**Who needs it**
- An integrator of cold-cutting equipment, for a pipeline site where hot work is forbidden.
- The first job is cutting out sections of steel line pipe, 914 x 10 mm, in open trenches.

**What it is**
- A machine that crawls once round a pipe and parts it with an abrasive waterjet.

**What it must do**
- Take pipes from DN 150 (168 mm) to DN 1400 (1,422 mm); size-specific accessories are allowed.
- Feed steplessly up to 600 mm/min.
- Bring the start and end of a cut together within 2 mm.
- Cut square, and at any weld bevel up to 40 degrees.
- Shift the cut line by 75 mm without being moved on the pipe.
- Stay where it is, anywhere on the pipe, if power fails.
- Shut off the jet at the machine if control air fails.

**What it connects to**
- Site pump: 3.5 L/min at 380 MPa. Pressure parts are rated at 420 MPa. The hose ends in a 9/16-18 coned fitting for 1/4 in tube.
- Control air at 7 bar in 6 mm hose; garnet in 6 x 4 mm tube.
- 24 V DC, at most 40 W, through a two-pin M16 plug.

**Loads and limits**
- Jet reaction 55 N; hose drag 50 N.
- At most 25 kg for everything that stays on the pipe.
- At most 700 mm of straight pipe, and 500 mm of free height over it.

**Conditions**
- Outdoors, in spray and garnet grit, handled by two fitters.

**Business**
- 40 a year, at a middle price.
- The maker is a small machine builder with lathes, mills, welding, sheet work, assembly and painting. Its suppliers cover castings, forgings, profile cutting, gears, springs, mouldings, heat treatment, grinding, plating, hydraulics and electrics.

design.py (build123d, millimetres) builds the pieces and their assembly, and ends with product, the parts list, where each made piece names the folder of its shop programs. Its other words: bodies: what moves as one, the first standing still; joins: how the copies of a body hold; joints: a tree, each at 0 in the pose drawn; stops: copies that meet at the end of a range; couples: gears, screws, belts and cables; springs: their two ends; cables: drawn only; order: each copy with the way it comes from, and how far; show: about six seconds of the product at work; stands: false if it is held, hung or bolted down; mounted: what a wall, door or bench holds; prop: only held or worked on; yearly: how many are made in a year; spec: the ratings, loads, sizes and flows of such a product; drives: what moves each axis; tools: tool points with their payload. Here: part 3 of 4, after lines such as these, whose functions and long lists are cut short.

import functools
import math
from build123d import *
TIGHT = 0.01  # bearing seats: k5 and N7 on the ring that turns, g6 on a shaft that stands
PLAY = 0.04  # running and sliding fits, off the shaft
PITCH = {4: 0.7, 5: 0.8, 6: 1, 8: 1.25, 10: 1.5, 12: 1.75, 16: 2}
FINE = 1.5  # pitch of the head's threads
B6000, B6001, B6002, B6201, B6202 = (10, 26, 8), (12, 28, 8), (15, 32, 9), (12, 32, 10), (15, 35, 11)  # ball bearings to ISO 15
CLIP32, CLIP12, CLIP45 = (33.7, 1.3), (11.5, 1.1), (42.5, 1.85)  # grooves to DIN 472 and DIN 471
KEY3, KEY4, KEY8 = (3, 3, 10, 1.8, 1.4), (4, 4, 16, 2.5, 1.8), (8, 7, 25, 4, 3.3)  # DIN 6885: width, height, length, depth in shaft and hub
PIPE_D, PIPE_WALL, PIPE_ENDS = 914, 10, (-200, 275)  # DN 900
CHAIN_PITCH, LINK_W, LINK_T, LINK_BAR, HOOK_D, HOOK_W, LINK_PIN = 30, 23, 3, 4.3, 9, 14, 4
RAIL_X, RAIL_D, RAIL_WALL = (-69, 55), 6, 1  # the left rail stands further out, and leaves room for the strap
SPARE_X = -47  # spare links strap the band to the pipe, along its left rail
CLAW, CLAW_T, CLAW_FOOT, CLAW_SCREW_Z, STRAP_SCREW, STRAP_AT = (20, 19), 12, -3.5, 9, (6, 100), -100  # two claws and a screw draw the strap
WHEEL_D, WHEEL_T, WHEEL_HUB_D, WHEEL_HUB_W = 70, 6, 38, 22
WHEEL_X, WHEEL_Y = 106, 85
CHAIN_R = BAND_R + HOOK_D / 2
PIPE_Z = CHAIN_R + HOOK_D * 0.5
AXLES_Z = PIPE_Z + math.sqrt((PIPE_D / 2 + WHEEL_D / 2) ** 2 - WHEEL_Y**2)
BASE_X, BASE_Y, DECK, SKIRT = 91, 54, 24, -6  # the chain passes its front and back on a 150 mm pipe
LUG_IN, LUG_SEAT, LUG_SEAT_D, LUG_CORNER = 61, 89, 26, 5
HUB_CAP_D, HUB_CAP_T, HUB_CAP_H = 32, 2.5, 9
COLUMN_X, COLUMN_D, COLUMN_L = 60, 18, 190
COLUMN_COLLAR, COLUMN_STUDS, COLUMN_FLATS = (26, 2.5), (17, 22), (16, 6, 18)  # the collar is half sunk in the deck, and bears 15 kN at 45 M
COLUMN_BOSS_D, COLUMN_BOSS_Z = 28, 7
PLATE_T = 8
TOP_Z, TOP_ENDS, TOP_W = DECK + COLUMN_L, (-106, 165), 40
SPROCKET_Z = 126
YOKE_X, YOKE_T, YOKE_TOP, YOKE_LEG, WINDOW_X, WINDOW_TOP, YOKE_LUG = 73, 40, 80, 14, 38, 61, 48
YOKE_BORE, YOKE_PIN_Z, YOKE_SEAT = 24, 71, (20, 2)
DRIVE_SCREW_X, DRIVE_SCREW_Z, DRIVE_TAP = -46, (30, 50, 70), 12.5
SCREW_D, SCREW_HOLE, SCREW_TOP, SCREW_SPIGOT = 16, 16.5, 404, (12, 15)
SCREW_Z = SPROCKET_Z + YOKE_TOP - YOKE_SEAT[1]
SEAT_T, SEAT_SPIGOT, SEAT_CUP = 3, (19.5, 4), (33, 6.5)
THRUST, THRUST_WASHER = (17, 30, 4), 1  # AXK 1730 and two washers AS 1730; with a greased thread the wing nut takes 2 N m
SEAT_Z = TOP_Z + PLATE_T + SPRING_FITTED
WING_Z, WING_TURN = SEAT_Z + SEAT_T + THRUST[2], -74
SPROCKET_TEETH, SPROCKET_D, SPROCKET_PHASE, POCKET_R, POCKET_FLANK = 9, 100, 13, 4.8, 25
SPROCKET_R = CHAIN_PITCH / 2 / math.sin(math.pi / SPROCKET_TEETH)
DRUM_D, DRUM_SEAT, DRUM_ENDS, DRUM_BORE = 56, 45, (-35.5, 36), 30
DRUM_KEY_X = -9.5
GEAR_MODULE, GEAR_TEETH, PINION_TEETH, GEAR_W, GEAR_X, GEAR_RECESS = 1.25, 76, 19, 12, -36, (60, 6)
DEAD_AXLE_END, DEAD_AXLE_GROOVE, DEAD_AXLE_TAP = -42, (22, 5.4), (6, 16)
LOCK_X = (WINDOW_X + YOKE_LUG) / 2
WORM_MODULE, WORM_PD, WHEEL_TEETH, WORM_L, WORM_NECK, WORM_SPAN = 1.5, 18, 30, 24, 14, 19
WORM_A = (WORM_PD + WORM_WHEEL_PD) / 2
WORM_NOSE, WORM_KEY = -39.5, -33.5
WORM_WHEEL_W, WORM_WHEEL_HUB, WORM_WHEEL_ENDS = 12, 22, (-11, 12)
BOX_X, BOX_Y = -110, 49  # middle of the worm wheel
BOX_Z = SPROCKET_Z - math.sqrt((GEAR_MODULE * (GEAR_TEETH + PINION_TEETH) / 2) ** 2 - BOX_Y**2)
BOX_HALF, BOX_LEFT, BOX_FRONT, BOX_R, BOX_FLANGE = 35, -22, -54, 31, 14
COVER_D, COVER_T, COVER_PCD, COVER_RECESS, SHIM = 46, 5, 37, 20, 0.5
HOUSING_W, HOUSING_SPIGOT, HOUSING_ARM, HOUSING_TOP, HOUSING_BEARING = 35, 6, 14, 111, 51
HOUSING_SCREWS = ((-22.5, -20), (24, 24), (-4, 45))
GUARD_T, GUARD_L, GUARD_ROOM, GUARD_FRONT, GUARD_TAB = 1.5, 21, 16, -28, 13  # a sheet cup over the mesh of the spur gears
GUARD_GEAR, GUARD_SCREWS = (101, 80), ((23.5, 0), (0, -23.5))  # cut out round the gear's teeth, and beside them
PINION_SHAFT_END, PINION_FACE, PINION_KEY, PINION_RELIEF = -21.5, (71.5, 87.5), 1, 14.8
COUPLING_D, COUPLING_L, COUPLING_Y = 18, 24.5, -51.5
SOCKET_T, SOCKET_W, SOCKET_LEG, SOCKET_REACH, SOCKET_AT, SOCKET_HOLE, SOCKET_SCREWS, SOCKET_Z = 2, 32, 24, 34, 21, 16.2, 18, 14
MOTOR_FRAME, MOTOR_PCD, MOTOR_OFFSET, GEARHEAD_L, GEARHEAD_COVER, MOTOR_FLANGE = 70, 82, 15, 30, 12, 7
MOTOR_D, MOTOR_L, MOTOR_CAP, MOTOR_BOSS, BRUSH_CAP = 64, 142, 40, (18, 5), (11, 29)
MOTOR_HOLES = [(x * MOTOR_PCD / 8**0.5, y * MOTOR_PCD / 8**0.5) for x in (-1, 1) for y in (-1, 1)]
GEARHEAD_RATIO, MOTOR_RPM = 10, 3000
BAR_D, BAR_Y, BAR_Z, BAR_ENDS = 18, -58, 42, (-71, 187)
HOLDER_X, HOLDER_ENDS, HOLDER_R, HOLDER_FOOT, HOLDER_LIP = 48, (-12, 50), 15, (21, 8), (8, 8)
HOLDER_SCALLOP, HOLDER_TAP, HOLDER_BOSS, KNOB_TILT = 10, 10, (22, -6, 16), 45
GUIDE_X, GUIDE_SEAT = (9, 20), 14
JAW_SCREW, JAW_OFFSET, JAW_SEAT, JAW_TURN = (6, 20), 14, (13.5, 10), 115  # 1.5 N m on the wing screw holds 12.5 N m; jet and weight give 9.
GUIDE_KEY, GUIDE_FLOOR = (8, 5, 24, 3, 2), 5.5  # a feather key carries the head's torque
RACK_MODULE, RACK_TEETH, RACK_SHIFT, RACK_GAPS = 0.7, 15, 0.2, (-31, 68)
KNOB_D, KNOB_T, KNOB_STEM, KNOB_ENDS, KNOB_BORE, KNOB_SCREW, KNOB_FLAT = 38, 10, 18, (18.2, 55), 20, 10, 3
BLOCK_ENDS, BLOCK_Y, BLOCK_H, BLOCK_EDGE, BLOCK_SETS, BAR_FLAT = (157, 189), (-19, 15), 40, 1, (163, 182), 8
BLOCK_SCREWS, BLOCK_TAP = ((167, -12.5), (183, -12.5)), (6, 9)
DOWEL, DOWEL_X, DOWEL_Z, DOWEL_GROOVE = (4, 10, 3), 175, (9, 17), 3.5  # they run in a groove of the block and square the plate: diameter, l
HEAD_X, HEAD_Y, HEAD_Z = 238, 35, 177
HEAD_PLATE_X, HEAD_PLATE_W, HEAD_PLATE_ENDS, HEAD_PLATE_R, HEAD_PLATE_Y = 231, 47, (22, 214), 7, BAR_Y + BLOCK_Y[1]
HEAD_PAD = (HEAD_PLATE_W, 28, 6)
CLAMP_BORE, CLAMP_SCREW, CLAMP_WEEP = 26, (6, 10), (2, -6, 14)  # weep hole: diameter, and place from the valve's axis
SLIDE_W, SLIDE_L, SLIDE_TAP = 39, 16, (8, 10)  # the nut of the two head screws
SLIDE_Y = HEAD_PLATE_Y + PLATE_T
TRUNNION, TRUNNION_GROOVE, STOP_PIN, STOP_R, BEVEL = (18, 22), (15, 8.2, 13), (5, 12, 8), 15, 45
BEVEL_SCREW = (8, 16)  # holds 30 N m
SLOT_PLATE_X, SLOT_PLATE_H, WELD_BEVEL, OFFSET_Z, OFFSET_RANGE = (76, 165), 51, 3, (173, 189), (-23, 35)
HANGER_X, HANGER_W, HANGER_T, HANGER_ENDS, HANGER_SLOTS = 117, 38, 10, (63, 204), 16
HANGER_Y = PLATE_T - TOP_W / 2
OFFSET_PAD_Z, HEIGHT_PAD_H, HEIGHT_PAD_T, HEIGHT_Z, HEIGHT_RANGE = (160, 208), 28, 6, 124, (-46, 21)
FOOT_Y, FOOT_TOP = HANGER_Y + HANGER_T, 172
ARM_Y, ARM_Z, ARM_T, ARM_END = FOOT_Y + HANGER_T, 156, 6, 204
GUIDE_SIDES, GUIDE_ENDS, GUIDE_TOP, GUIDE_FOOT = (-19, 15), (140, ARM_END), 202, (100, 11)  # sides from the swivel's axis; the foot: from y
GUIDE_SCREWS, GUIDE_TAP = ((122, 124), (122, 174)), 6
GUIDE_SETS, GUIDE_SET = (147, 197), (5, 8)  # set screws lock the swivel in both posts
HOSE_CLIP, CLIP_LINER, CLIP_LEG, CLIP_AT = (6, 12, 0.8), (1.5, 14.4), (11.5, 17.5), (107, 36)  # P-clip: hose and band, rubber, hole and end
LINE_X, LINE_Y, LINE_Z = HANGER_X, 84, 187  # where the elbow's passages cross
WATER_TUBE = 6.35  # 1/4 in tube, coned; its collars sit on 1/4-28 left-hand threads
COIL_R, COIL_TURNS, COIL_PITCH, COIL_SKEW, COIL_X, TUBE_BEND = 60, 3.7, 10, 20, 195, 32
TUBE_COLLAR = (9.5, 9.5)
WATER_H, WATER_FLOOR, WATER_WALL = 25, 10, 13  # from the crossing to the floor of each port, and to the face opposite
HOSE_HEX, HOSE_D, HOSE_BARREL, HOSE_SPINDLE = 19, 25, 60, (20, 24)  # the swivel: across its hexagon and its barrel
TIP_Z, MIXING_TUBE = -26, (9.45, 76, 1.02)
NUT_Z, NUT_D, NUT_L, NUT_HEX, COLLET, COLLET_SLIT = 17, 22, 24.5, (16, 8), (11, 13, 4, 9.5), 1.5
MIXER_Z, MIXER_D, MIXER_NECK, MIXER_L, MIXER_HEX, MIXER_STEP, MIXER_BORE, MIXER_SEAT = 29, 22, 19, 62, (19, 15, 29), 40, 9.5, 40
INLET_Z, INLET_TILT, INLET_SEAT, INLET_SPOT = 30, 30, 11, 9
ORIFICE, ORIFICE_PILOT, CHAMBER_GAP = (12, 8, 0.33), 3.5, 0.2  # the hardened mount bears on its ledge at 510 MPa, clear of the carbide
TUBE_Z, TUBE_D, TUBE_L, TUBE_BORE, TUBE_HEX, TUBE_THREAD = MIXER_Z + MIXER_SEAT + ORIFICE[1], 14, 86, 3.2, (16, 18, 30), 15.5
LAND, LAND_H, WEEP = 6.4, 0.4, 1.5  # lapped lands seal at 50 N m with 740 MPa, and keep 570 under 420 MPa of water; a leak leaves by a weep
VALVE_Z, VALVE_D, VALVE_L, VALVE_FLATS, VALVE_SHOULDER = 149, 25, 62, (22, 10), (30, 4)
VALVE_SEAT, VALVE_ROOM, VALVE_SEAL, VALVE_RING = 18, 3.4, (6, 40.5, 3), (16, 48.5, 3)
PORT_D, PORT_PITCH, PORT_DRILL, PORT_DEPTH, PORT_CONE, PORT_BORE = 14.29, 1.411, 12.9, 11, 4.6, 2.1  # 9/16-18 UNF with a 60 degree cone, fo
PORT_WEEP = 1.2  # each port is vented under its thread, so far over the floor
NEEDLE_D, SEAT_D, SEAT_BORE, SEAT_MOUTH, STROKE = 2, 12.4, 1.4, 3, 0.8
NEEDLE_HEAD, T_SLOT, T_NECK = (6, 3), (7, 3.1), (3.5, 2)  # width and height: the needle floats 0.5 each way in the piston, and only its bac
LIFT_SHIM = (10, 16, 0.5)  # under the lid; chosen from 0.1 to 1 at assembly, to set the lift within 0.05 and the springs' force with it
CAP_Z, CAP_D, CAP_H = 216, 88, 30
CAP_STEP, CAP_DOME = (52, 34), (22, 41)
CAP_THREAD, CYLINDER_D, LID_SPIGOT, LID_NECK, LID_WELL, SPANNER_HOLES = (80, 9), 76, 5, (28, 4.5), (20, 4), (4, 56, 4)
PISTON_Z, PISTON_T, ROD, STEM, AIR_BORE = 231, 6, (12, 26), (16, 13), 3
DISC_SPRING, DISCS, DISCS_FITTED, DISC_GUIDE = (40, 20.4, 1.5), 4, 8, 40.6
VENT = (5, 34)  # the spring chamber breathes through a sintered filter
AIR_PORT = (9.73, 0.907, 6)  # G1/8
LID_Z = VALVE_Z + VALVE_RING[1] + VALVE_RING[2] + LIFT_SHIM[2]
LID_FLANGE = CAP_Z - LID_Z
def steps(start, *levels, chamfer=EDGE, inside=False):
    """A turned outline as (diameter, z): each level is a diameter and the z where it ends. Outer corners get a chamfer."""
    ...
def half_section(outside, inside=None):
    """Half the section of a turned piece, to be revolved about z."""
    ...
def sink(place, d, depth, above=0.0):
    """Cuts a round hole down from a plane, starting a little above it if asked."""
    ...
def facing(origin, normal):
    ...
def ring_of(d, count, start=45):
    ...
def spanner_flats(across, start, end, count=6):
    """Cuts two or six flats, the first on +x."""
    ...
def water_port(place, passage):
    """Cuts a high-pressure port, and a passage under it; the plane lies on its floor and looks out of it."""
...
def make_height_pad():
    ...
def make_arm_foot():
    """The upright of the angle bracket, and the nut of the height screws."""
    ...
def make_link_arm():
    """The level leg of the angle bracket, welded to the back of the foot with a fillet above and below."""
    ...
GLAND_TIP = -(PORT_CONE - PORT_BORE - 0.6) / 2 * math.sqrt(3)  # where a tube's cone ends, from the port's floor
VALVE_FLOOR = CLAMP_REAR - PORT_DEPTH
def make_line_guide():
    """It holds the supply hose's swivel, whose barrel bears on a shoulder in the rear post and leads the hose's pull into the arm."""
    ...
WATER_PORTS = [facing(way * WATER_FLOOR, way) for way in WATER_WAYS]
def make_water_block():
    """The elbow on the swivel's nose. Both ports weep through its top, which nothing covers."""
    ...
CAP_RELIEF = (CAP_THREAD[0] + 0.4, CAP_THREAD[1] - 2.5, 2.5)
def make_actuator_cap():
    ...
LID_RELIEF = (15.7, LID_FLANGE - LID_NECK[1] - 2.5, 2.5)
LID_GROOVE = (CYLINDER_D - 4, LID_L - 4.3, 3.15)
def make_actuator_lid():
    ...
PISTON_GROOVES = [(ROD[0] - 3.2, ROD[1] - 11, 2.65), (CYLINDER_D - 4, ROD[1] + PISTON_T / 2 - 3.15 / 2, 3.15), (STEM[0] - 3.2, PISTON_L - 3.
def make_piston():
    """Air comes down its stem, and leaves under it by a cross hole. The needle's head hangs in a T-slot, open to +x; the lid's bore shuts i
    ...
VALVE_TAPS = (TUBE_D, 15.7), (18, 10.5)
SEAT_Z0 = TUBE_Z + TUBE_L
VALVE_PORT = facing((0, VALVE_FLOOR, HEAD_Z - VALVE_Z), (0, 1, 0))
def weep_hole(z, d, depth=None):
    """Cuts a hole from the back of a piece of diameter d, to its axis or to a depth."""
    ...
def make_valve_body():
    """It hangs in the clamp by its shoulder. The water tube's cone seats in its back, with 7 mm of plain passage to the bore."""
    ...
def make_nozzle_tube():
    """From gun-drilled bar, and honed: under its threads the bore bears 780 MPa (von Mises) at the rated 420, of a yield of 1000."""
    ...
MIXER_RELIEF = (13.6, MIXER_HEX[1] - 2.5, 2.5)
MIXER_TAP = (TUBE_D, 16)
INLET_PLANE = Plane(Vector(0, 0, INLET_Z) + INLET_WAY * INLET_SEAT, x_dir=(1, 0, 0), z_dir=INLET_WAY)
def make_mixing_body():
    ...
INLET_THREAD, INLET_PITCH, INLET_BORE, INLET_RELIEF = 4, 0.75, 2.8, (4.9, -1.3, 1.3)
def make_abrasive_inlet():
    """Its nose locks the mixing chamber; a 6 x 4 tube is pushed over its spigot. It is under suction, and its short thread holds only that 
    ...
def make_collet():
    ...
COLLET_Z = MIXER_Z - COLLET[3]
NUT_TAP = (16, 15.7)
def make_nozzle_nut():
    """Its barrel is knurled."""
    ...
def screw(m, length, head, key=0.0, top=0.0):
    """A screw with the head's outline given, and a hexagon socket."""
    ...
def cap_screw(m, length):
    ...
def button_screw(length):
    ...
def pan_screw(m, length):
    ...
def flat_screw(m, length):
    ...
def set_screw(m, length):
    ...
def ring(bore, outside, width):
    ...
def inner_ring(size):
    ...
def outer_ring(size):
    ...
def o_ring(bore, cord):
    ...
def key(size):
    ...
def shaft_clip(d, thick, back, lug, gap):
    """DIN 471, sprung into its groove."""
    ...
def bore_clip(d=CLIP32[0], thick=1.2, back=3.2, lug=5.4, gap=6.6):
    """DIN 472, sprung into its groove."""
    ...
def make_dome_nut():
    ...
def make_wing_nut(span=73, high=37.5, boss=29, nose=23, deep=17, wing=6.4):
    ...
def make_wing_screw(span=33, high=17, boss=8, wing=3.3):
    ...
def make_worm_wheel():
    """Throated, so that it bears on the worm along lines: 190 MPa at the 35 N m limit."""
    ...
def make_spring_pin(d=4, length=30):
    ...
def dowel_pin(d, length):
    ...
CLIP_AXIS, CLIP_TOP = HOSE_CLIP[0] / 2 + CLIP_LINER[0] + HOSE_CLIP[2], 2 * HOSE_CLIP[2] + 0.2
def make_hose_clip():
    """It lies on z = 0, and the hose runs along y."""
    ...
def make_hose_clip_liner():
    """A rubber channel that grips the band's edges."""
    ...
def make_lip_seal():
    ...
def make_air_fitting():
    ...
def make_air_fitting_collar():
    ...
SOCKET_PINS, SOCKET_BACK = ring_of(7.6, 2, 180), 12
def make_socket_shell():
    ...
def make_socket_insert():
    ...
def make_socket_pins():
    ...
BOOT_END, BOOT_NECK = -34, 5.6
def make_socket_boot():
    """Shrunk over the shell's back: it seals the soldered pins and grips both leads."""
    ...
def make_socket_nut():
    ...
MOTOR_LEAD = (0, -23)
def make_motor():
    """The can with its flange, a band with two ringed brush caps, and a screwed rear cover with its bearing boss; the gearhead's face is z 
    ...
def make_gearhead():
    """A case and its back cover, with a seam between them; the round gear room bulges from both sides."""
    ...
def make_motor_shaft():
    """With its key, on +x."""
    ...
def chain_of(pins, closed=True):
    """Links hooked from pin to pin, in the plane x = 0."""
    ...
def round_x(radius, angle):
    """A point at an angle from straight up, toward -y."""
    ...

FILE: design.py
CHAIN_SPAN = AXLES_Z + SPROCKET_Z - PIPE_Z
CHAIN_LEAVES = math.degrees(math.acos((CHAIN_R - SPROCKET_R) / CHAIN_SPAN))


def make_chain():
    """About the pipe's axis: down from the sprocket, round the pipe and up again."""
    tooth, top = 360 / SPROCKET_TEETH, Vector(0, 0, CHAIN_SPAN)
    run = CHAIN_SPAN * math.sin(math.radians(CHAIN_LEAVES))
    loose = 2 * run + CHAIN_R * math.radians(360 - 2 * CHAIN_LEAVES)
    seated = 2 * CHAIN_LEAVES / tooth
    links = round(loose / CHAIN_PITCH + seated)
    pitch, pins = loose / (links - seated), []
    for k in range(links):
        s = (k + (SPROCKET_PHASE - CHAIN_LEAVES) % tooth / tooth) * pitch
        if s < run:
            pins.append(top + round_x(SPROCKET_R, CHAIN_LEAVES) + round_x(s, CHAIN_LEAVES + 90))
        elif s < loose - run:
            pins.append(round_x(CHAIN_R, CHAIN_LEAVES + math.degrees((s - run) / CHAIN_R)))
        elif s < loose:
            pins.append(top + round_x(SPROCKET_R, -CHAIN_LEAVES) + round_x(loose - s, -CHAIN_LEAVES - 90))
        else:
            pins.append(top + round_x(SPROCKET_R, (s - loose) / pitch * tooth - CHAIN_LEAVES))
    return chain_of(pins)


STRAP_LINKS = round(2 * math.pi * CHAIN_R / CHAIN_PITCH)
CLAW_AT = round_x(CHAIN_R, -360 / STRAP_LINKS)


def make_spare_chain():
    """It lacks one link; the claws sit on its first and its last hook."""
    return chain_of([round_x(CHAIN_R, STRAP_AT + 360 * k / STRAP_LINKS) for k in range(STRAP_LINKS)], closed=False)


def make_strap_screw(across=10, high=4):
    """ISO 4017: it is threaded to the head, and takes up more than one link of the strap."""
    with BuildPart() as part:
        add(screw(*STRAP_SCREW, [(STRAP_SCREW[0], 0)]))
        with BuildSketch():
            RegularPolygon(across / 2, 6, major_radius=False)
        extrude(amount=high)
    return part.part


def make_strap_nut(across=10, high=5.2):
    with BuildPart() as nut:
        with BuildSketch():
            RegularPolygon(across / 2, 6, major_radius=False)
        extrude(amount=high)
        Hole(STRAP_SCREW[0] / 2)
    return nut.part


def make_pipe():
    return ring(PIPE_D - 2 * PIPE_WALL, PIPE_D, PIPE_ENDS[1] - PIPE_ENDS[0])


GLAND_THREAD, GLAND_END = (1.8 * PORT_PITCH, 15.5), 23.5
TUBE_CONE = [(PORT_BORE + 0.6, 0), (WATER_TUBE, (WATER_TUBE - 0.6 - PORT_BORE) / 2 * math.sqrt(3))]


def port_screw(across, end, nose=()):
    """Adds a thread and a hexagon that fit a water port; z counts from the port's floor."""
    revolve(half_section([*nose, *[(PORT_D, z) for z in GLAND_THREAD]]), Axis.Z)
    with BuildSketch(Plane.XY.offset(GLAND_THREAD[1]), mode=Mode.PRIVATE) as hexagon:
        RegularPolygon(across / 2, 6, major_radius=False, rotation=30)
    extrude(hexagon.sketch, amount=end - GLAND_THREAD[1])


def make_gland():
    """It bears on the tube's collar, and so drives the cone into its seat."""
    with BuildPart() as gland:
        port_screw(16, GLAND_END)
        Hole((WATER_TUBE + 0.15) / 2)
        sink(facing((0, 0, GLAND_THREAD[0]), (0, 0, -1)), TUBE_COLLAR[0] + 0.2, TUBE_COLLAR[1])
    return gland.part


TUBE_TIPS = Vector(HEAD_X - LINE_X, HEAD_Y + VALVE_FLOOR + GLAND_TIP - LINE_Y, HEAD_Z - LINE_Z), Vector(WATER_FLOOR + GLAND_TIP, 0, 0)


def water_tube_path():
    """From the valve's back, round the coil and up to the elbow, whose crossing is the origin."""
    valve, elbow = TUBE_TIPS
    along, rise = Vector(-1, 0, 0).rotate(Axis.Z, COIL_SKEW), Vector(0, 0, 1)
    coil = Plane((0, 0, 0), x_dir=along.cross(rise), z_dir=along).location * Rot(0, 0, 180 - 360 * COIL_TURNS) * Edge.make_helix(COIL_PITCH, COIL_PITCH * COIL_TURNS, COIL_R)
    knee, inward, outward = Vector(COIL_X - LINE_X, 0, 0), coil % 0, coil % 1
    # The two straight legs are as long as it takes to put the first bend on the axis of the valve's port.
    gap = knee - valve + coil @ 0 - coil @ 1
    first, last = gap.cross(outward).Y / inward.cross(outward).Y, gap.cross(inward).Y / outward.cross(inward).Y
    coil = Pos(knee - outward * last - coil @ 1) * coil
    with BuildLine(mode=Mode.PRIVATE) as path:
        FilletPolyline(valve, coil @ 0 - inward * first, coil @ 0, radius=TUBE_BEND)
        add(coil)
        FilletPolyline(coil @ 1, knee, elbow, radius=TUBE_BEND)
    return path.wire()


def make_water_tube():
    chip = half_section([(2 * WATER_TUBE, z) for _, z in TUBE_CONE], TUBE_CONE)
    with BuildPart() as tube:
        ends = facing(TUBE_TIPS[0], (0, 1, 0)), facing(TUBE_TIPS[1], (1, 0, 0))
        with BuildSketch(ends[0]):
            Circle(WATER_TUBE / 2)
            Circle(PORT_BORE / 2, mode=Mode.SUBTRACT)
        sweep(path=water_tube_path())
        for end in ends:
            revolve(end.location * chip, Axis(end.origin, end.z_dir), mode=Mode.SUBTRACT)
    return tube.part


BARREL_FRONT = GUIDE_ENDS[0] - LINE_Y - WATER_FLOOR
BARREL_BACK = BARREL_FRONT + HOSE_BARREL
SPINDLE_END = BARREL_BACK + HOSE_SPINDLE[1]
SPINDLE_FLOOR = SPINDLE_END - PORT_DEPTH
SWIVEL_SPIGOT = steps(BARREL_FRONT, (16, BARREL_FRONT + 24), chamfer=0)


def spindle_stem(play):
    """The spindle's stem, from its seal, with the collar that its bearings hold."""
    return half_section(steps(BARREL_FRONT + 12 - play, (8 + play, BARREL_BACK - 30 - play), (16 + play, BARREL_BACK - 12 + play), (12 + play, BARREL_BACK + 0.5), chamfer=0))


def make_hose_swivel():
    """The swivel's nose, which holds the seal."""
    with BuildPart() as nose:
        port_screw(HOSE_HEX, BARREL_FRONT, nose=[(d, GLAND_TIP + z) for d, z in TUBE_CONE] + [(WATER_TUBE, GLAND_THREAD[0])])
        revolve(half_section(SWIVEL_SPIGOT), Axis.Z)
        revolve(spindle_stem(0.05), Axis.Z, mode=Mode.SUBTRACT)
        Hole(PORT_BORE / 2)
    return nose.part


def make_swivel_barrel():
    """The housing of the swivel's bearings."""
    with BuildPart() as barrel:
        revolve(half_section(steps(BARREL_FRONT, (HOSE_D - PLAY, BARREL_BACK))), Axis.Z)
        revolve(half_section(SWIVEL_SPIGOT), Axis.Z, mode=Mode.SUBTRACT)
        revolve(spindle_stem(0.05), Axis.Z, mode=Mode.SUBTRACT)
    return barrel.part


def make_hose_spindle():
    outside = HOSE_SPINDLE[0]
    with BuildPart() as spindle:
        revolve(spindle_stem(0), Axis.Z)
        revolve(half_section(steps(BARREL_BACK + 0.5, (outside, SPINDLE_END))), Axis.Z)
        water_port(Plane.XY.offset(SPINDLE_FLOOR), SPINDLE_FLOOR)
        weep_hole(SPINDLE_FLOOR + PORT_WEEP, outside, (outside - PORT_DRILL) / 2 + 1)
        spanner_flats(18, SPINDLE_FLOOR + 2, SPINDLE_END, count=2)
    return spindle.part


NEEDLE_Z = VALVE_Z + VALVE_SEAT - (SEAT_MOUTH - NEEDLE_D) / 2
NEEDLE_L = PISTON_Z - ROD[1] + T_NECK[1] + T_SLOT[1] - NEEDLE_Z


def make_needle():
    with BuildPart() as needle:
        revolve(half_section([(0.6, 0.3 - NEEDLE_D / 2)] + steps(0, (NEEDLE_D, NEEDLE_L - NEEDLE_HEAD[1]), (NEEDLE_HEAD[0], NEEDLE_L), chamfer=0)), Axis.Z)
    return needle.part


SEAT_L = VALVE_Z + VALVE_SEAT - SEAT_Z0


def make_valve_seat():
    outside = steps(0, (SEAT_D, SEAT_L - LAND_H)) + [(LAND + 2 * LAND_H, SEAT_L - LAND_H), (LAND, SEAT_L)]
    with BuildPart() as disc:
        revolve(half_section(outside, [(SEAT_BORE, 0), (SEAT_BORE, SEAT_L - (SEAT_MOUTH - SEAT_BORE) / 2), (SEAT_MOUTH, SEAT_L)]), Axis.Z)
    return disc.part


HOOP = [(VALVE_SEAL[0], VALVE_SEAL[2] - 1), (VALVE_SEAL[0] - 2, VALVE_SEAL[2])]


def make_needle_seal():
    with BuildPart() as seal:
        revolve(half_section([(VALVE_SEAL[0] - 0.6, 0), (VALVE_SEAL[0] + PLAY, 0.5), *HOOP]), Axis.Z)
        Hole((NEEDLE_D - PLAY) / 2)
    return seal.part


def make_anti_extrusion_ring():
    """The seal's metal hoop: the pressure wedges it into the corner between bore and back-up ring."""
    with BuildPart() as hoop:
        revolve(half_section([HOOP[0], (VALVE_SEAL[0], VALVE_SEAL[2])], HOOP[1:]), Axis.Z)
    return hoop.part


RING_L = VALVE_RING[1] - VALVE_SEAL[1] - VALVE_SEAL[2]


def make_backup_ring():
    """Its square-edged spigot carries the seal's 10.5 kN into the lid, at 430 MPa of a yield of 690. Water that passes the seal leaves sideways."""
    with BuildPart() as ring:
        revolve(half_section(steps(0, (VALVE_SEAL[0] - 0.02, RING_L), (VALVE_RING[0], RING_L + VALVE_RING[2]), (LIFT_SHIM[0] - 0.1, RING_L + 2 * VALVE_RING[2]), chamfer=0)), Axis.Z)
        weep_hole(RING_L + VALVE_RING[2] / 2, VALVE_RING[0])
        Hole((NEEDLE_D + 0.03) / 2)
    return ring.part


def make_breather():
    with BuildPart() as breather:
        revolve(half_section(steps(-4, (VENT[0], 0), (6.5, 5))), Axis.Z)
        with BuildSketch():
            RegularPolygon(4, 6, major_radius=False)
        extrude(amount=3.5)
        sink(facing((0, 0, -4), (0, 0, -1)), 2.5, 7)
    return breather.part


def make_disc_springs():
    """Four discs in series, as they sit with the valve shut."""
    outside, bore, thick = DISC_SPRING
    high = DISCS_FITTED / DISCS
    with BuildPart() as stack:
        with BuildSketch(Plane.XZ):
            for k in range(DISCS):
                low, up = (outside / 2, bore / 2)[:: 1 - 2 * (k % 2)]
                land, z = math.copysign(0.4, up - low), k * high
                Polygon((low, z), (low + land, z), (up, z + high - thick), (up, z + high), (up - land, z + high), (low, z + thick), align=None)
        revolve(axis=Axis.Z)
    return stack.part


def make_orifice():
    with BuildPart() as orifice:
        revolve(half_section(steps(0, (ORIFICE[0] - 2 * TIGHT, ORIFICE[1]), chamfer=0.2), steps(0, (2, ORIFICE[1] - 1), (ORIFICE[2], ORIFICE[1]), chamfer=0)), Axis.Z)
    return orifice.part


CHAMBER_Z = TIP_Z + MIXING_TUBE[1]


def make_mixing_chamber():
    with BuildPart() as chamber:
        add(ring(4, MIXING_TUBE[0], MIXER_Z + MIXER_SEAT - CHAMBER_GAP - CHAMBER_Z))
        sink(Plane(Pos(0, 0, MIXER_Z - CHAMBER_Z) * INLET_PLANE.location), 4.1, INLET_SEAT)
    return chamber.part


def make_mixing_tube():
    d, length, bore = MIXING_TUBE
    with BuildPart() as tube:
        revolve(half_section([(4, 0), (d, 8), (d, length)], [(bore, 0), (bore, length - 8), (4, length)]), Axis.Z)
    return tube.part


# ================================================================ places
X, Y, Z = Vector(1, 0, 0), Vector(0, 1, 0), Vector(0, 0, 1)


def point(x, y, z):
    """A point of the carriage, as it stands on top of the pipe."""
    return Vector(x, y, AXLES_Z + z)


def at(x, y, z, way=Z, side=None):
    """A place on the carriage; the piece's z points along way, its x toward side."""
    return Plane(point(x, y, z), x_dir=side or (Y if abs(way.X) > 0.9 else X), z_dir=way).location


def up(z):
    return Pos(0, 0, z)


def down(z):
    return Location((0, 0, z), (180, 0, 0))


def in_keyway(d, size, middle):
    return Plane((d / 2 - size[3], 0, middle), x_dir=Z, z_dir=X).location


# The wheels of the drive stand tooth in gap.
DRUM_TURN = 90 + SPROCKET_PHASE
TO_PINION = math.degrees(math.atan2(BOX_Z - SPROCKET_Z, BOX_Y))
PINION_TURN = TO_PINION + 180 - (0.5 - (TO_PINION - DRUM_TURN) * GEAR_TEETH / 360) % 1 * 360 / PINION_TEETH
WORM_TURN = (90 - PINION_TURN) * WHEEL_TEETH % 360

WHEELS = [(side, y) for side in (-1, 1) for y in (-WHEEL_Y, WHEEL_Y)]
HUBS = [at(side * WHEEL_X, y, 0, side * X) for side, y in WHEELS]
COLUMNS = [at(side * COLUMN_X, 0, DECK) for side in (-1, 1)]
YOKE = at(0, 0, SPROCKET_Z)
DRUM = at(0, 0, SPROCKET_Z, X, Y.rotate(Axis.X, DRUM_TURN))
BOX = at(BOX_X, BOX_Y, BOX_Z)
BOX_AXIS = at(BOX_X, BOX_Y, BOX_Z, X)
PINION = at(BOX_X, BOX_Y, BOX_Z, X, Y.rotate(Axis.X, PINION_TURN))
WORM_AXIS = at(BOX_X, BOX_Y, BOX_Z + WORM_A, Y)
WORM = at(BOX_X, BOX_Y, BOX_Z + WORM_A, Y, (-Z).rotate(Axis.Y, -WORM_TURN))
MOTOR = at(BOX_X, BOX_Y + BOX_FRONT, BOX_Z + MOTOR_Z, Y, -X)
BRACKET = at(BOX_X - BOX_HALF, BOX_Y + SOCKET_TAPS[0][0] + SOCKET_LEG - SOCKET_SCREW_AT, BOX_Z + SOCKET_Z, -X)
SOCKET = BRACKET * Plane((-SOCKET_T, 0, SOCKET_AT), x_dir=Y, z_dir=X).location
BAR = at(HOLDER_X, BAR_Y, BAR_Z)
KNOB = BAR * KNOB_PLANE.location
SLIDE = at(HEAD_X, SLIDE_Y, HEAD_Z)
SWIVEL = SLIDE * Pos(0, SLIDE_L, 0)
HEAD = at(HEAD_X, HEAD_Y, 0)
INLET = HEAD * up(MIXER_Z) * INLET_PLANE.location

FOOT = at(HANGER_X, FOOT_Y + HANGER_T, HEIGHT_Z, -Y)
CLIP = at(*CLIP_AT, ARM_Z + ARM_T, Z, -Y)
STRAP = Pos(SPARE_X, 0, PIPE_Z) * Rot(STRAP_AT, 0, 0) * up(CLAW_AT.Z)
CLAW_Y = CLAW_AT.Y - 0.2
WATER = at(LINE_X, LINE_Y, LINE_Z)
HOSE = WATER * WATER_PORTS[1].location
GLANDS = [HEAD * up(VALVE_Z) * VALVE_PORT.location, WATER * WATER_PORTS[0].location]
PISTON = HEAD * up(PISTON_Z - ROD[1])
FITTING_Z = CAP_Z + CAP_DOME[1]

if __name__ == "__main__":
    wheel, stub_axle, hub_cap, column, bush = make_wheel(), make_stub_axle(), make_hub_cap(), make_column(), make_slide_bush()
    clip32, dome_nut, gland, cover_screw = bore_clip(), make_dome_nut(), make_gland(), cap_screw(4, 12)
    rail, claw = make_band_rail(), make_strap_claw()
    assembly = Compound(children=[
        Plane((PIPE_ENDS[0], 0, PIPE_Z), x_dir=Y, z_dir=X).location * make_pipe(),  # Pipe-1
        Pos(0, 0, PIPE_Z) * make_chain(),  # Chain-1
        Pos(SPARE_X, 0, PIPE_Z) * make_spare_chain(),  # Spare chain-1
        up(PIPE_Z) * make_guide_band(),  # Guide band-1
        *[Pos(x, 0, PIPE_Z) * rail for x in RAIL_X],  # Band rail
        *[STRAP * Plane((-CLAW_T / 2, side * CLAW_Y, 0), x_dir=Y, z_dir=X).location * claw for side in (-1, 1)],  # Strap claw
        STRAP * facing((0, -CLAW_Y - CLAW[0] / 2, CLAW_SCREW_Z), -Y).location * make_strap_screw(),  # Strap screw-1
        STRAP * Plane((0, CLAW_Y + CLAW[0] / 2, CLAW_SCREW_Z), x_dir=X, z_dir=Y).location * make_strap_nut(),  # Strap nut-1
        at(0, 0, 0) * make_base(),  # Base-1
        *[hub * wheel for hub in HUBS],  # Wheel
        *[hub * up(-B6201[2] / 2) * outer_ring(B6201) for hub in HUBS],  # Wheel bearing outer
        *[hub * up(-B6201[2] / 2) * inner_ring(B6201) for hub in HUBS],  # Wheel bearing inner
        *[hub * up(B6201[2] / 2) * clip32 for hub in HUBS],  # Bore circlip
        *[hub * up(LUG_SEAT - WHEEL_X) * stub_axle for hub in HUBS],  # Stub axle
        *[hub * up(B6201[2] / 2) * hub_cap for hub in HUBS],  # Hub cap
        *[hub * up(B6201[2] / 2 + HUB_CAP_H) * button_screw(20) for hub in HUBS],  # Hub screw
        *[hub * down(LUG_IN - WHEEL_X) * ring(10.5, 20, 2) for hub in HUBS],  # Axle washer
        *[hub * down(LUG_IN - WHEEL_X - 2) * cap_screw(10, 20) for hub in HUBS],  # Axle screw
        *[place * column for place in COLUMNS],  # Column
        at(0, 0, TOP_Z) * make_top_plate(),  # Top plate-1
        *[place * up(COLUMN_L + PLATE_T) * ring(13, 24, 2.5) for place in COLUMNS],  # Column washer
        *[place * up(COLUMN_L + PLATE_T + 2.5) * dome_nut for place in COLUMNS],  # Dome nut
        YOKE * make_yoke(),  # Yoke-1
        *[at(side * COLUMN_X, 0, SPROCKET_Z + z, way * Z) * bush for side in (-1, 1) for z, way in BUSH_SEATS],  # Slide bush
        at(0, 0, SCREW_Z) * make_tension_screw(),  # Tension screw-1
        at(0, -15, SPROCKET_Z + YOKE_PIN_Z, -Y) * make_spring_pin(),  # Spring pin-1
        at(0, 0, TOP_Z + PLATE_T) * make_tension_spring(),  # Tension spring-1
        at(0, 0, SEAT_Z) * make_spring_seat(),  # Spring seat-1
        at(0, 0, SEAT_Z + SEAT_T) * ring(*THRUST[:2], THRUST[2] - THRUST_WASHER),  # Thrust bearing lower-1
        at(0, 0, WING_Z - THRUST_WASHER) * ring(*THRUST[:2], THRUST_WASHER),  # Thrust bearing upper-1
        at(0, 0, WING_Z, Z, X.rotate(Axis.Z, WING_TURN)) * make_wing_nut(),  # Wing nut-1
        DRUM * make_sprocket_axle(),  # Sprocket axle-1
        DRUM * up(-YOKE_LUG) * make_axle_collar(),  # Axle collar-1
        DRUM * down(-YOKE_LUG) * flat_screw(6, 20),  # Countersunk screw-1
        at(LOCK_X, -DEAD_AXLE_GROOVE[0] / 2 - 10, SPROCKET_Z, -Y) * pan_screw(5, 10),  # Axle lock screw-1
        DRUM * up(DRUM_ENDS[0] + B6202[2]) * make_bearing_spacer(),  # Bearing spacer-1
        *[DRUM * up(x) * inner_ring(B6202) for x in (DRUM_ENDS[0], DRUM_ENDS[1] - B6202[2])],  # Drum bearing inner
        *[DRUM * up(x) * outer_ring(B6202) for x in (DRUM_ENDS[0], DRUM_ENDS[1] - B6202[2])],  # Drum bearing outer
        DRUM * make_drum(),  # Drum-1
        DRUM * in_keyway(DRUM_SEAT, KEY8, DRUM_KEY_X) * key(KEY8),  # Drum key-1
        DRUM * up(-PLATE_T / 2) * make_sprocket(),  # Sprocket-1
        DRUM * up(GEAR_X) * make_spur_gear(),  # Spur gear-1
        DRUM * up(DRUM_CLIP[1] + 0.1) * shaft_clip(CLIP45[0], 1.75, 4.7, 6.7, 5.6),  # Drum circlip-1
        BOX * make_worm_box(),  # Worm box-1
        BOX * make_pinion_housing(),  # Pinion housing-1
        BOX * make_gear_guard(),  # Gear guard-1
        *[at(BOX_X + HOUSING_FACE + GUARD_T, BOX_Y + y, BOX_Z + z, X) * cap_screw(4, 8) for y, z in GUARD_SCREWS],  # Guard screw
        *[at(BOX_X + HOUSING_FACE - COUNTERBORE[1], BOX_Y + y, BOX_Z + z, X) * cap_screw(5, 40) for y, z in HOUSING_SCREWS],  # Housing screw
        *[at(DRIVE_SCREW_X, YOKE_T / 2 + HOUSING_ARM, SPROCKET_Z + z, Y) * cap_screw(5, 25) for z in DRIVE_SCREW_Z],  # Drive screw
        PINION * make_pinion_shaft(),  # Pinion shaft-1
        PINION * make_worm_wheel(),  # Worm wheel-1
        PINION * in_keyway(B6001[0], KEY4, PINION_KEY) * key(KEY4),  # Wheel key-1
        PINION * up(PINION_CLIP[1] + 0.1) * shaft_clip(CLIP12[0], 1, 1.8, 3.3, 3.3),  # Shaft circlip-1
        BOX_AXIS * up(WORM_WHEEL_ENDS[0] - B6001[2]) * inner_ring(B6001),  # Fixed bearing inner-1
        BOX_AXIS * up(WORM_WHEEL_ENDS[0] - B6001[2]) * outer_ring(B6001),  # Fixed bearing outer-1
        BOX_AXIS * up(HOUSING_BEARING) * inner_ring(B6002),  # Pinion bearing inner-1
        BOX_AXIS * up(HOUSING_BEARING) * outer_ring(B6002),  # Pinion bearing outer-1
        BOX_AXIS * down(HOUSING_CLIP) * clip32,  # Bore circlip-5
        BOX_AXIS * down(HOUSING_FACE) * make_lip_seal(),  # Lip seal-1
        BOX_AXIS * up(BOX_LEFT + WHEEL_COVER[1]) * ring(20, B6001[1], SHIM),  # Wheel shim-1
        BOX_AXIS * down(BOX_LEFT) * make_wheel_cover(),  # Wheel cover-1
        WORM * make_worm(),  # Worm-1
        WORM * in_keyway(B6000[0], KEY3, WORM_KEY) * key(KEY3),  # Worm key-1
        WORM * up(COUPLING_Y) * make_coupling(),  # Coupling-1
        *[WORM_AXIS * up(y) * inner_ring(B6000) for y in (-WORM_SPAN - B6000[2], WORM_SPAN)],  # Worm bearing inner
        *[WORM_AXIS * up(y) * outer_ring(B6000) for y in (-WORM_SPAN - B6000[2], WORM_SPAN)],  # Worm bearing outer
        WORM_AXIS * up(WORM_SPAN + B6000[2]) * ring(19, B6000[1], SHIM),  # Worm shim-1
        WORM_AXIS * up(BOX_R) * make_worm_cover(),  # Worm cover-1
        *[place * Pos(*hole, COVER_T) * cover_screw for place in (WORM_AXIS * up(BOX_R), BOX_AXIS * down(BOX_LEFT)) for hole in ring_of(COVER_PCD, 4)],  # Cover screw
        MOTOR * make_motor(),  # Motor-1
        MOTOR * make_gearhead(),  # Gearhead-1
        WORM * up(BOX_FRONT) * make_motor_shaft(),  # Motor shaft-1
        *[MOTOR * Pos(*hole) * down(-GEARHEAD_L - MOTOR_FLANGE) * cap_screw(5, 45) for hole in MOTOR_HOLES],  # Motor screw
        BRACKET * make_socket_bracket(),  # Socket bracket-1
        *[at(BOX_X - BOX_HALF - SOCKET_T, BOX_Y + y, BOX_Z + z, -X) * cap_screw(4, 8) for y, z in SOCKET_TAPS],  # Bracket screw
        SOCKET * make_socket_shell(),  # Socket shell-1
        SOCKET * make_socket_insert(),  # Socket insert-1
        SOCKET * make_socket_pins(),  # Socket pins-1
        SOCKET * make_socket_nut(),  # Socket nut-1
        SOCKET * make_socket_boot(),  # Socket boot-1
        BAR * make_bar_holder(),  # Bar holder-1
        *[at(x, y, DECK + HOLDER_FOOT[1] - 1) * cap_screw(5, 16) for x, y in BASE_TAPS],  # Holder screw
        *[BAR * Pos(x, 0, GUIDE_SEAT) * pan_screw(4, 8) for x in GUIDE_X],  # Guide screw
        BAR * JAW_PLANE.offset(JAW_SEAT[1]).location * Rot(0, 0, JAW_TURN) * make_wing_screw(),  # Wing screw-1
        BAR * make_cross_bar(),  # Cross bar-1
        BAR * Pos(GUIDE_MID, 0, BAR_D / 2 + GUIDE_KEY[4] - GUIDE_KEY[1]) * make_guide_key(),  # Guide key-1
        KNOB * make_rack_pinion(),  # Rack pinion-1
        KNOB * up(HOLDER_BOSS[2]) * make_pinion_bush(),  # Pinion bush-1
        KNOB * up(KNOB_ENDS[0]) * make_knob(),  # Knob-1
        KNOB * facing((KNOB_FLAT + 6, 0, KNOB_ENDS[0] + KNOB_SCREW), X).location * set_screw(4, 6),  # Knob screw-1
        BAR * Pos(BLOCK_X, 0, 0) * make_end_block(),  # End block-1
        *[at(HOLDER_X + x, BAR_Y - BAR_FLAT - 12, BAR_Z, -Y) * cap_screw(5, 12) for x in BLOCK_SETS],  # Bar screw
        at(HEAD_PLATE_X, SLIDE_Y, HEAD_Z, -Y) * make_head_plate(),  # Head plate-1
        *[at(HOLDER_X + x, SLIDE_Y, BAR_Z + z, Y) * ring(6.4, 12, 1.6) for x, z in BLOCK_SCREWS],  # Block washer
        *[at(HOLDER_X + x, SLIDE_Y + 1.6, BAR_Z + z, Y) * cap_screw(6, 16) for x, z in BLOCK_SCREWS],  # Block screw
        *[at(HOLDER_X + DOWEL_X, HEAD_PLATE_Y - DOWEL[2], BAR_Z + z, Y) * dowel_pin(*DOWEL[:2]) for z in DOWEL_Z],  # Dowel
        at(HEAD_PLATE_X, HEAD_PLATE_Y, HEAD_Z, -Y) * make_head_pad(),  # Head pad-1
        *[at(HEAD_PLATE_X + x, HEAD_PLATE_Y - HEAD_PAD[2], HEAD_Z, -Y) * cap_screw(8, 22) for x, _ in HEAD_PAD_HOLES],  # Head screw
        SLIDE * make_slide_block(),  # Slide block-1
        at(HEAD_X - TRUNNION_GROOVE[0] / 2 - BEVEL_SCREW[1], SLIDE_Y + SLIDE_L + TRUNNION_GROOVE[2], HEAD_Z, -X) * set_screw(*BEVEL_SCREW),  # Bevel screw-1
        SWIVEL * make_swivel(),  # Swivel-1
        SLIDE * facing(STOP_PIN_AT - Y * STOP_PIN[2], Y).location * dowel_pin(*STOP_PIN[:2]),  # Stop pin-1
        at(HEAD_X - (CLAMP_BORE - PLAY) / 2 - CLAMP_SCREW[1], HEAD_Y, HEAD_Z, -X) * set_screw(*CLAMP_SCREW),  # Clamp screw-1
        at(HANGER_X, HANGER_Y, OFFSET_MID, -Y) * make_slot_plate(),  # Slot plate-1
        at(HANGER_X, -TOP_W / 2, OFFSET_MID, -Y) * make_offset_pad(),  # Offset pad-1
        at(HANGER_X, FOOT_Y, OFFSET_MID, -Y) * make_hanger(),  # Hanger-1
        at(HANGER_X, HANGER_Y, HEIGHT_Z, -Y) * make_height_pad(),  # Height pad-1
        FOOT * make_arm_foot(),  # Arm foot-1
        CLIP * Pos(-CLIP_LEG[0], 0) * make_hose_clip(),  # Hose clip-1
        CLIP * Pos(-CLIP_LEG[0], 0) * make_hose_clip_liner(),  # Hose clip liner-1
        CLIP * up(CLIP_TOP) * pan_screw(5, 8),  # Clip screw-1
        *[at(HANGER_X, -TOP_W / 2 - PLATE_T, z, -Y) * cap_screw(8, 25) for z in OFFSET_Z],  # Pad screw
        *[at(HANGER_X + x, HANGER_Y - HEIGHT_PAD_T, HEIGHT_Z, -Y) * cap_screw(8, 25) for x, _ in HEIGHT_HOLES],  # Pad screw
        at(HANGER_X, ARM_Y, ARM_Z) * make_link_arm(),  # Link arm-1
        WATER * make_line_guide(),  # Line guide-1
        *[at(x, y, ARM_Z, -Z) * cap_screw(GUIDE_TAP, 16) for x, y in GUIDE_SCREWS],  # Arm screw
        *[at(LINE_X - (HOSE_D - PLAY) / 2 - GUIDE_SET[1], y, LINE_Z, -X) * set_screw(*GUIDE_SET) for y in GUIDE_SETS],  # Barrel screw
        WATER * make_water_block(),  # Water block-1
        HOSE * make_hose_swivel(),  # Hose swivel-1
        HOSE * make_swivel_barrel(),  # Swivel barrel-1
        HOSE * make_hose_spindle(),  # Hose spindle-1
        *[place * gland for place in GLANDS],  # Gland
        *[place * up(GLAND_THREAD[0]) * ring(WATER_TUBE, *TUBE_COLLAR) for place in GLANDS],  # Tube collar
        WATER * make_water_tube(),  # Water tube-1
        HEAD * up(CAP_Z) * make_actuator_cap(),  # Actuator cap-1
        HEAD * up(FITTING_Z) * make_air_fitting(),  # Air fitting-1
        HEAD * up(FITTING_Z) * make_air_fitting_collar(),  # Air fitting collar-1
        HEAD * Pos(0, VENT[1], CAP_Z + CAP_H) * make_breather(),  # Breather-1
        HEAD * up(PISTON_Z + PISTON_T) * make_disc_springs(),  # Disc springs-1
        PISTON * make_piston(),  # Piston-1
        PISTON * up(PISTON_GROOVES[0][1] + PISTON_GROOVES[0][2] / 2) * o_ring(PISTON_GROOVES[0][0], 2),  # Rod ring-1
        PISTON * up(PISTON_GROOVES[1][1] + PISTON_GROOVES[1][2] / 2) * o_ring(PISTON_GROOVES[1][0], 2.5),  # Cylinder ring-1
        PISTON * up(PISTON_GROOVES[2][1] + PISTON_GROOVES[2][2] / 2) * o_ring(PISTON_GROOVES[2][0], 2),  # Stem ring-1
        HEAD * up(NEEDLE_Z) * make_needle(),  # Needle-1
        HEAD * down(LID_Z) * ring(*LIFT_SHIM),  # Lift shim-1
        HEAD * up(LID_Z) * make_actuator_lid(),  # Actuator lid-1
        HEAD * up(LID_Z + LID_GROOVE[1] + LID_GROOVE[2] / 2) * o_ring(LID_GROOVE[0], 2.5),  # Cylinder ring-2
        HEAD * up(VALVE_Z) * make_valve_body(),  # Valve body-1
        HEAD * up(VALVE_Z + VALVE_SEAL[1] + VALVE_SEAL[2]) * make_backup_ring(),  # Back-up ring-1
        HEAD * up(VALVE_Z + VALVE_SEAL[1]) * make_anti_extrusion_ring(),  # Anti-extrusion ring-1
        HEAD * up(VALVE_Z + VALVE_SEAL[1]) * make_needle_seal(),  # Needle seal-1
        HEAD * up(SEAT_Z0) * make_valve_seat(),  # Valve seat-1
        HEAD * up(TUBE_Z) * make_nozzle_tube(),  # Nozzle tube-1
        HEAD * up(MIXER_Z + MIXER_SEAT) * make_orifice(),  # Orifice-1
        HEAD * up(MIXER_Z) * make_mixing_body(),  # Mixing body-1
        HEAD * up(CHAMBER_Z) * make_mixing_chamber(),  # Mixing chamber-1
        INLET * make_abrasive_inlet(),  # Abrasive inlet-1
        HEAD * up(TIP_Z) * make_mixing_tube(),  # Mixing tube-1
        HEAD * up(COLLET_Z) * make_collet(),  # Collet-1
        HEAD * up(MIXER_Z + MIXER_RELIEF[1] + MIXER_RELIEF[2] / 2) * o_ring(MIXER_RELIEF[0], 3),  # Grit ring-1
        HEAD * up(NUT_Z) * make_nozzle_nut(),  # Nozzle nut-1
    ])


# ================================================================ product
BEIGE, BLACK, DARK, BRIGHT, ZINC = "#a39c74 paint", "black anodised", "#4b4540 paint", "stainless steel", "zinc steel"
BROWN = "#55402f paint"
MILD, C45, STAINLESS, ALUMINIUM, CAST = "mild steel S235", "steel C45", "stainless steel 304", "aluminium 6061-T6", "aluminium A356"
# The parts that hold 420 MPa are cut from 17-4PH bar that is bought aged to H1025 (35 HRC, yield 1000 MPa), and are not heated again.
# Their bores are honed; abrasive paste, pumped through, polishes the passages and rounds their crossings to R 0.3. The proof at 630 MPa leaves
# the crossings in compression: from 0 to 420 MPa the valve's swings through 1500 MPa and the elbow's through 1390, of an elastic range of 2000.
PRESSURE, PRESSURE_BAR = "stainless steel 17-4PH", "aged to H1025"
GEARMOTOR = "DC gear motor 24 V 30 W 3000 rpm, frame 70, spur gearhead 10:1, sealed to IP65"
SOCKET_NAME = "round panel socket M16 x 1, keyed, 2 pins, 125 V 7 A, IP67"
THRUST_NAME = "needle thrust bearing AXK 1730 with two washers AS 1730, 17 x 30 x 4, stainless 440C, greased"
SWIVEL_NAME = "in-line waterjet swivel, 9/16-18 male to female, for 1/4 in tube, 420 MPa"
COIL_NAME = "waterjet high-pressure coil, 1/4 in tube of cold-worked 316, 3.7 turns of 120, coned, with its collars and 9/16-18 glands fitted, 420 MPa"
SEAL_NAME = "waterjet valve seal 2 x 6 x 3, UHMWPE with a stainless hoop, 420 MPa"
CLIP_NAME = "P-clip 6 x 12, stainless with an EPDM liner, for M5"
FITTING_NAME = "straight push-in air connector, G1/8 to 6 mm hose, 10 bar"


def thread(male, d, pitch, start, end):
    return {"male": male, "d": d, "pitch": pitch, "from": [0, 0, start] if isinstance(start, (int, float)) else start, "to": [0, 0, end] if isinstance(end, (int, float)) else end}


def made(name, material, finish, *threads):
    folder = name.lower().replace("-", "").replace(" ", "_")
    return {name: {"folder": folder, "material": material, "finish": finish, **({"threads": list(threads)} if threads else {})}}


def bought(name, what, material=None, finish=None, grams=None, *threads):
    entry = {"bought": what, "material": material, "finish": finish, "grams": grams, "threads": list(threads)}
    return {name: {word: value for word, value in entry.items() if value}}


def bearing(name, number):
    return {f"{name} {part}": {"bought": f"BEARING {number}", "material": "steel"} for part in ("inner", "outer")}


def copies(name, first, last=None):
    return [f"{name}-{k}" for k in (range(first, last + 1) if last else range(1, first + 1))]


def ones(*names):
    return [f"{name}-1" for name in names]


def put(names, way=None, travel=40, **more):
    names = names if isinstance(names, list) else [names if names[0] == "@" or names[-1].isdigit() else names + "-1"]
    return {"put": names, **({"from": way, "travel": travel} if way else {}), **more}


def group(name, way, travel, *steps_aside, **more):
    return [{"group": name, "steps": list(steps_aside)}, put("@" + name, way, travel, **more)]


def hinge(name, on, moves, place, axis, **more):
    return {"name": name, "type": "hinge", "on": on, "moves": moves, "at": place.position, "axis": axis, **more}


def slide(name, on, moves, place, axis, span, **more):
    return {"name": name, "type": "slide", "on": on, "moves": moves, "at": place.position, "axis": axis, "range": span, **more}


def wheel_steps(k, out):
    return [
        put(f"Stub axle-{k}", out),
        put(f"Axle washer-{k}", -out, 10),
        put(f"Axle screw-{k}", -out, 20),
        *group(f"wheel {k}", out, 30, put(f"Wheel-{k}"), put([f"Wheel bearing outer-{k}", f"Wheel bearing inner-{k}"], out, 20), put(f"Bore circlip-{k}", out, 10)),
        put(f"Hub cap-{k}", out, 15),
        put(f"Hub screw-{k}", out, 25),
    ]


def way_of(place):
    return (place * up(1)).position - place.position


def motor_lead(k, finish):
    """From the motor's rear cap, along its underside, to a pin of the socket."""
    start = (MOTOR * Pos(MOTOR_LEAD[0] + 1.4 * (2 * k - 1), MOTOR_LEAD[1], -MOTOR_L - 1.5)).position
    pin = (SOCKET * Pos(*SOCKET_PINS[k], -SOCKET_BACK)).position
    mouth = (SOCKET * Pos(1.4 * (2 * k - 1), 0, BOOT_END)).position
    way = [(start, -Y), (start + Vector(0, -8, -7), -Z), (start + Vector(-2, 4, -14), Y), (start + Vector(-12, 55, -13), Y), (mouth + Vector(8, -38, -26), Y + Z), (mouth - 4 * Y, Y), (mouth + 6 * Y, Y), (pin, Y)]
    return {"d": 2.2, "finish": finish, "through": [["yoke", *spot] for spot in way]}


SPROCKET_RATIO = CHAIN_R / SPROCKET_R
DRIVE_RATIO = GEARHEAD_RATIO * WHEEL_TEETH * GEAR_TEETH / PINION_TEETH  # 1200 : 1, 675 mm/min at full speed
KNOB_FEED = -math.pi * RACK_MODULE * RACK_TEETH / 360
NUT_FEED = -PITCH[SCREW_D] / 360
LAP = 360
ROLLED = {f"wheel {k}": LAP * PIPE_D / WHEEL_D for k in range(1, 5)}
DRUM_SIDE = Y.rotate(Axis.X, DRUM_TURN)
TILTED = {"knob": -180, "bevel": BEVEL}  # the bar is wound out for the cap to pass the top plate

product = {
    "name": "Chain-guided waterjet pipe cutter",
    "yearly": 40,
    "pieces": {
        "Pipe": {"bought": "steel line pipe DN 900, 914 x 10", "material": "steel", "finish": "#6b5a4e paint", "prop": True},
        **bought("Chain", "steel detachable chain, 30 mm pitch, zinc plated", "steel", ZINC),
        **bought("Spare chain", "spare length of steel detachable chain, 30 mm pitch", "steel", ZINC),
        **made("Guide band", "aluminium 5052-H32", "#777060 anodised"),
        **made("Band rail", "aluminium 6063-T6", "aluminium"),
        **made("Strap claw", MILD, ZINC),
        **made("Base", CAST, BEIGE, *[thread(False, 12, PITCH[12], [x, 0, DECK - COLUMN_COLLAR[1]], [x, 0, COLUMN_BOSS_Z]) for x in (-COLUMN_X, COLUMN_X)]),
        **made("Wheel", C45, "chrome"),
        **made("Stub axle", C45, ZINC),
        **made("Hub cap", STAINLESS, BRIGHT),
        **made("Column", STAINLESS, BRIGHT, thread(True, 12, PITCH[12], -COLUMN_STUDS[0], COLUMN_RELIEFS[0][1]), thread(True, 12, PITCH[12], COLUMN_L + 3, COLUMN_L + COLUMN_STUDS[1])),
        **made("Top plate", "structural steel S355", DARK),
        **made("Yoke", CAST, BEIGE),
        **made("Slide bush", "phosphor bronze", "bronze"),
        **made("Tension screw", C45, ZINC, thread(True, SCREW_D, PITCH[SCREW_D], SCREW_PLAIN, SCREW_TOP - SCREW_Z)),
        **made("Tension spring", "spring steel", ZINC),
        **made("Spring seat", "brass C360", "brass"),
        **made("Sprocket axle", C45, "blackened steel"),
        **made("Axle collar", C45, "blackened steel"),
        **made("Bearing spacer", STAINLESS, BRIGHT),
        **made("Drum", C45, "blackened steel"),
        **made("Sprocket", C45, "blackened steel"),
        **made("Spur gear", C45, "blackened steel"),
        **made("Worm box", ALUMINIUM, BLACK),
        **made("Pinion housing", ALUMINIUM, BLACK),
        **made("Gear guard", STAINLESS, BRIGHT),
        **made("Worm", "case-hardening steel 16MnCr5", "steel"),
        **made("Pinion shaft", "alloy steel 42CrMo4", "blackened steel"),
        **made("Coupling", C45, "blackened steel"),
        **made("Worm cover", ALUMINIUM, BLACK),
        **made("Wheel cover", ALUMINIUM, BLACK),
        **made("Socket bracket", STAINLESS, BRIGHT),
        **made("Bar holder", CAST, BEIGE),
        **made("Cross bar", STAINLESS, BRIGHT),
        **made("Guide key", "phosphor bronze", "bronze"),
        **made("Rack pinion", C45, "blackened steel"),

        **made("Pinion bush", "brass C360", "brass"),
        **made("Knob", ALUMINIUM, "aluminium"),
        **made("End block", MILD, DARK),
        **made("Head plate", MILD, DARK),
        **made("Head pad", MILD, DARK),
        **made("Slide block", C45, "blackened steel"),
        **made("Swivel", "stainless steel 420", BRIGHT),
        **made("Slot plate", MILD, DARK),
        **made("Offset pad", MILD, BROWN),
        **made("Hanger", MILD, BROWN),
        **made("Height pad", MILD, BROWN),
        **made("Arm foot", MILD, ZINC),
        **made("Link arm", "structural steel S355", ZINC),
        **made("Line guide", ALUMINIUM, "aluminium"),
        **made("Water block", PRESSURE, BRIGHT),
        **made("Actuator cap", ALUMINIUM, BLACK, thread(False, CAP_THREAD[0], FINE, 0, CAP_RELIEF[1])),
        **made("Actuator lid", ALUMINIUM, BLACK, thread(True, 18, FINE, 0, LID_RELIEF[1]), thread(True, CAP_THREAD[0], FINE, LID_FLANGE, LID_FLANGE + CAP_THREAD[1])),
        **made("Piston", "aluminium 7075-T6", "aluminium"),
        **made("Valve body", PRESSURE, BRIGHT, thread(False, TUBE_D, FINE, 0, VALVE_TAPS[0][1]), thread(False, 18, FINE, VALVE_L - VALVE_TAPS[1][1], VALVE_L)),
        **made("Nozzle tube", PRESSURE, BRIGHT, thread(True, TUBE_D, FINE, 0, TUBE_THREAD), thread(True, TUBE_D, FINE, TUBE_L - TUBE_THREAD, TUBE_L)),
        **made("Mixing body", PRESSURE, BRIGHT, thread(True, 16, FINE, 0, MIXER_RELIEF[1]), thread(False, TUBE_D, FINE, MIXER_L - MIXER_TAP[1], MIXER_L), thread(False, 6, INLET_PITCH, list(INLET_PLANE.origin), list(INLET_PLANE.offset(-5).origin))),
        **made("Abrasive inlet", "brass C360", "brass", thread(True, 6, INLET_PITCH, -INLET_THREAD, INLET_RELIEF[1])),
        **made("Collet", "brass C360", "brass"),
        **made("Nozzle nut", STAINLESS, BRIGHT, thread(False, 16, FINE, NUT_L - NUT_TAP[1], NUT_L)),
        **bearing("Wheel bearing", "6201 2RS"), **bearing("Drum bearing", "6202 2RS"), **bearing("Worm bearing", 6000), **bearing("Fixed bearing", 6001), **bearing("Pinion bearing", 6002),
        **bought("Motor", GEARMOTOR, "steel", "black paint", 1150),
        **bought("Gearhead", GEARMOTOR, "aluminium", "#8f8a70 paint", 420),
        **bought("Motor shaft", GEARMOTOR, "steel", "steel", 15),
        **bought("Socket shell", SOCKET_NAME, "zinc alloy, nickel plated", "nickel", 9.6, thread(True, 16, 1, 0, 11.5)),
        **bought("Socket insert", SOCKET_NAME, "phenolic", "black plastic", 1.2),
        **bought("Socket pins", SOCKET_NAME, "brass, silver plated", "brass", 0.91),
        **bought("Socket nut", SOCKET_NAME, "brass, nickel plated", "nickel", 1.4, thread(False, 16, 1, 2, 4)),
        **bought("Socket boot", "straight heat-shrink boot for a 16 mm shell, adhesive lined", "rubber", "black rubber", 1.5),
        **bought("Air fitting", FITTING_NAME, "brass", "nickel", 10, thread(True, *AIR_PORT[:2], 0, -AIR_PORT[2])),
        **bought("Air fitting collar", FITTING_NAME, "pom", "black plastic", 0.26),
        **bought("Wing nut", "wing nut M16, German form, span 73, steel", "mild steel", ZINC, 99, thread(False, 16, 2, 0, 17)),
        **bought("Wing screw", "wing screw M6 x 20, DIN 316, zinc steel", "malleable iron and steel 4.6", "brass", 15, thread(True, 6, PITCH[6], -JAW_SCREW[1], 0)),
        **bought("Thrust bearing lower", THRUST_NAME, "stainless steel 440C", BRIGHT, 8), **bought("Thrust bearing upper", THRUST_NAME, "stainless steel 440C", BRIGHT, 3.7),
        **bought("Worm wheel", "throated worm wheel, module 1.5, 30 teeth, for one right-hand start of 18 mm, bronze CuSn12, bore 12 with keyway", "phosphor bronze", "bronze", 190),
        **bought("Bore circlip", "bore circlip DIN 472 32 x 1.2, groove 33.7 x 1.3", "spring steel", "blackened spring steel", 2.3),
        **bought("Drum circlip", "shaft circlip DIN 471 45 x 1.75, groove 42.5 x 1.85", "spring steel", "blackened spring steel", 7.2),
        **bought("Shaft circlip", "shaft circlip DIN 471 12 x 1, groove 11.5 x 1.1", "spring steel", "blackened spring steel", 0.5),
        **bought("Drum key", "parallel key DIN6885 A 8 x 7 x 25, steel C45", C45, "bright steel", 10),
        **bought("Wheel key", "parallel key DIN6885 A 4 x 4 x 16, steel C45", C45, "bright steel", 1.9),
        **bought("Worm key", "parallel key DIN6885 A 3 x 3 x 10, steel C45", C45, "bright steel", 0.7),
        **bought("Wheel shim", "shim ring 20 x 28 x 0.5, steel, DIN 988", "steel", "steel", 1.2),
        **bought("Worm shim", "shim ring 19 x 26 x 0.5, steel, DIN 988", "steel", "steel", 1),
        **bought("Lip seal", "rotary shaft seal 17 x 30 x 7, type A, nbr", "rubber", "black rubber", 7.4),
        **bought("Spring pin", "slotted spring pin ISO 8752 4 x 30, heavy duty, 11.24 kN", "spring steel", "oiled spring steel", 1.8),
        **bought("Water tube", COIL_NAME, "stainless steel 316", BRIGHT, 375), **bought("Tube collar", COIL_NAME, "stainless steel 316", BRIGHT, 3),
        **bought("Gland", COIL_NAME, "stainless steel 316", BRIGHT, 22, thread(True, PORT_D, PORT_PITCH, *GLAND_THREAD)),
        **bought("Hose clip", CLIP_NAME, STAINLESS, BRIGHT, 3.9), **bought("Hose clip liner", CLIP_NAME, "rubber EPDM", "black rubber", 0.8),
        **bought("Hose swivel", SWIVEL_NAME, "stainless steel 15-5 PH", BRIGHT, 123, thread(True, PORT_D, PORT_PITCH, *GLAND_THREAD)),
        **bought("Swivel barrel", SWIVEL_NAME, "nitrided steel", "blackened steel", 150),
        **bought("Hose spindle", SWIVEL_NAME, "stainless steel 15-5 PH", BRIGHT, 88, thread(False, PORT_D, PORT_PITCH, SPINDLE_FLOOR + 1.6 * PORT_PITCH, SPINDLE_END)),
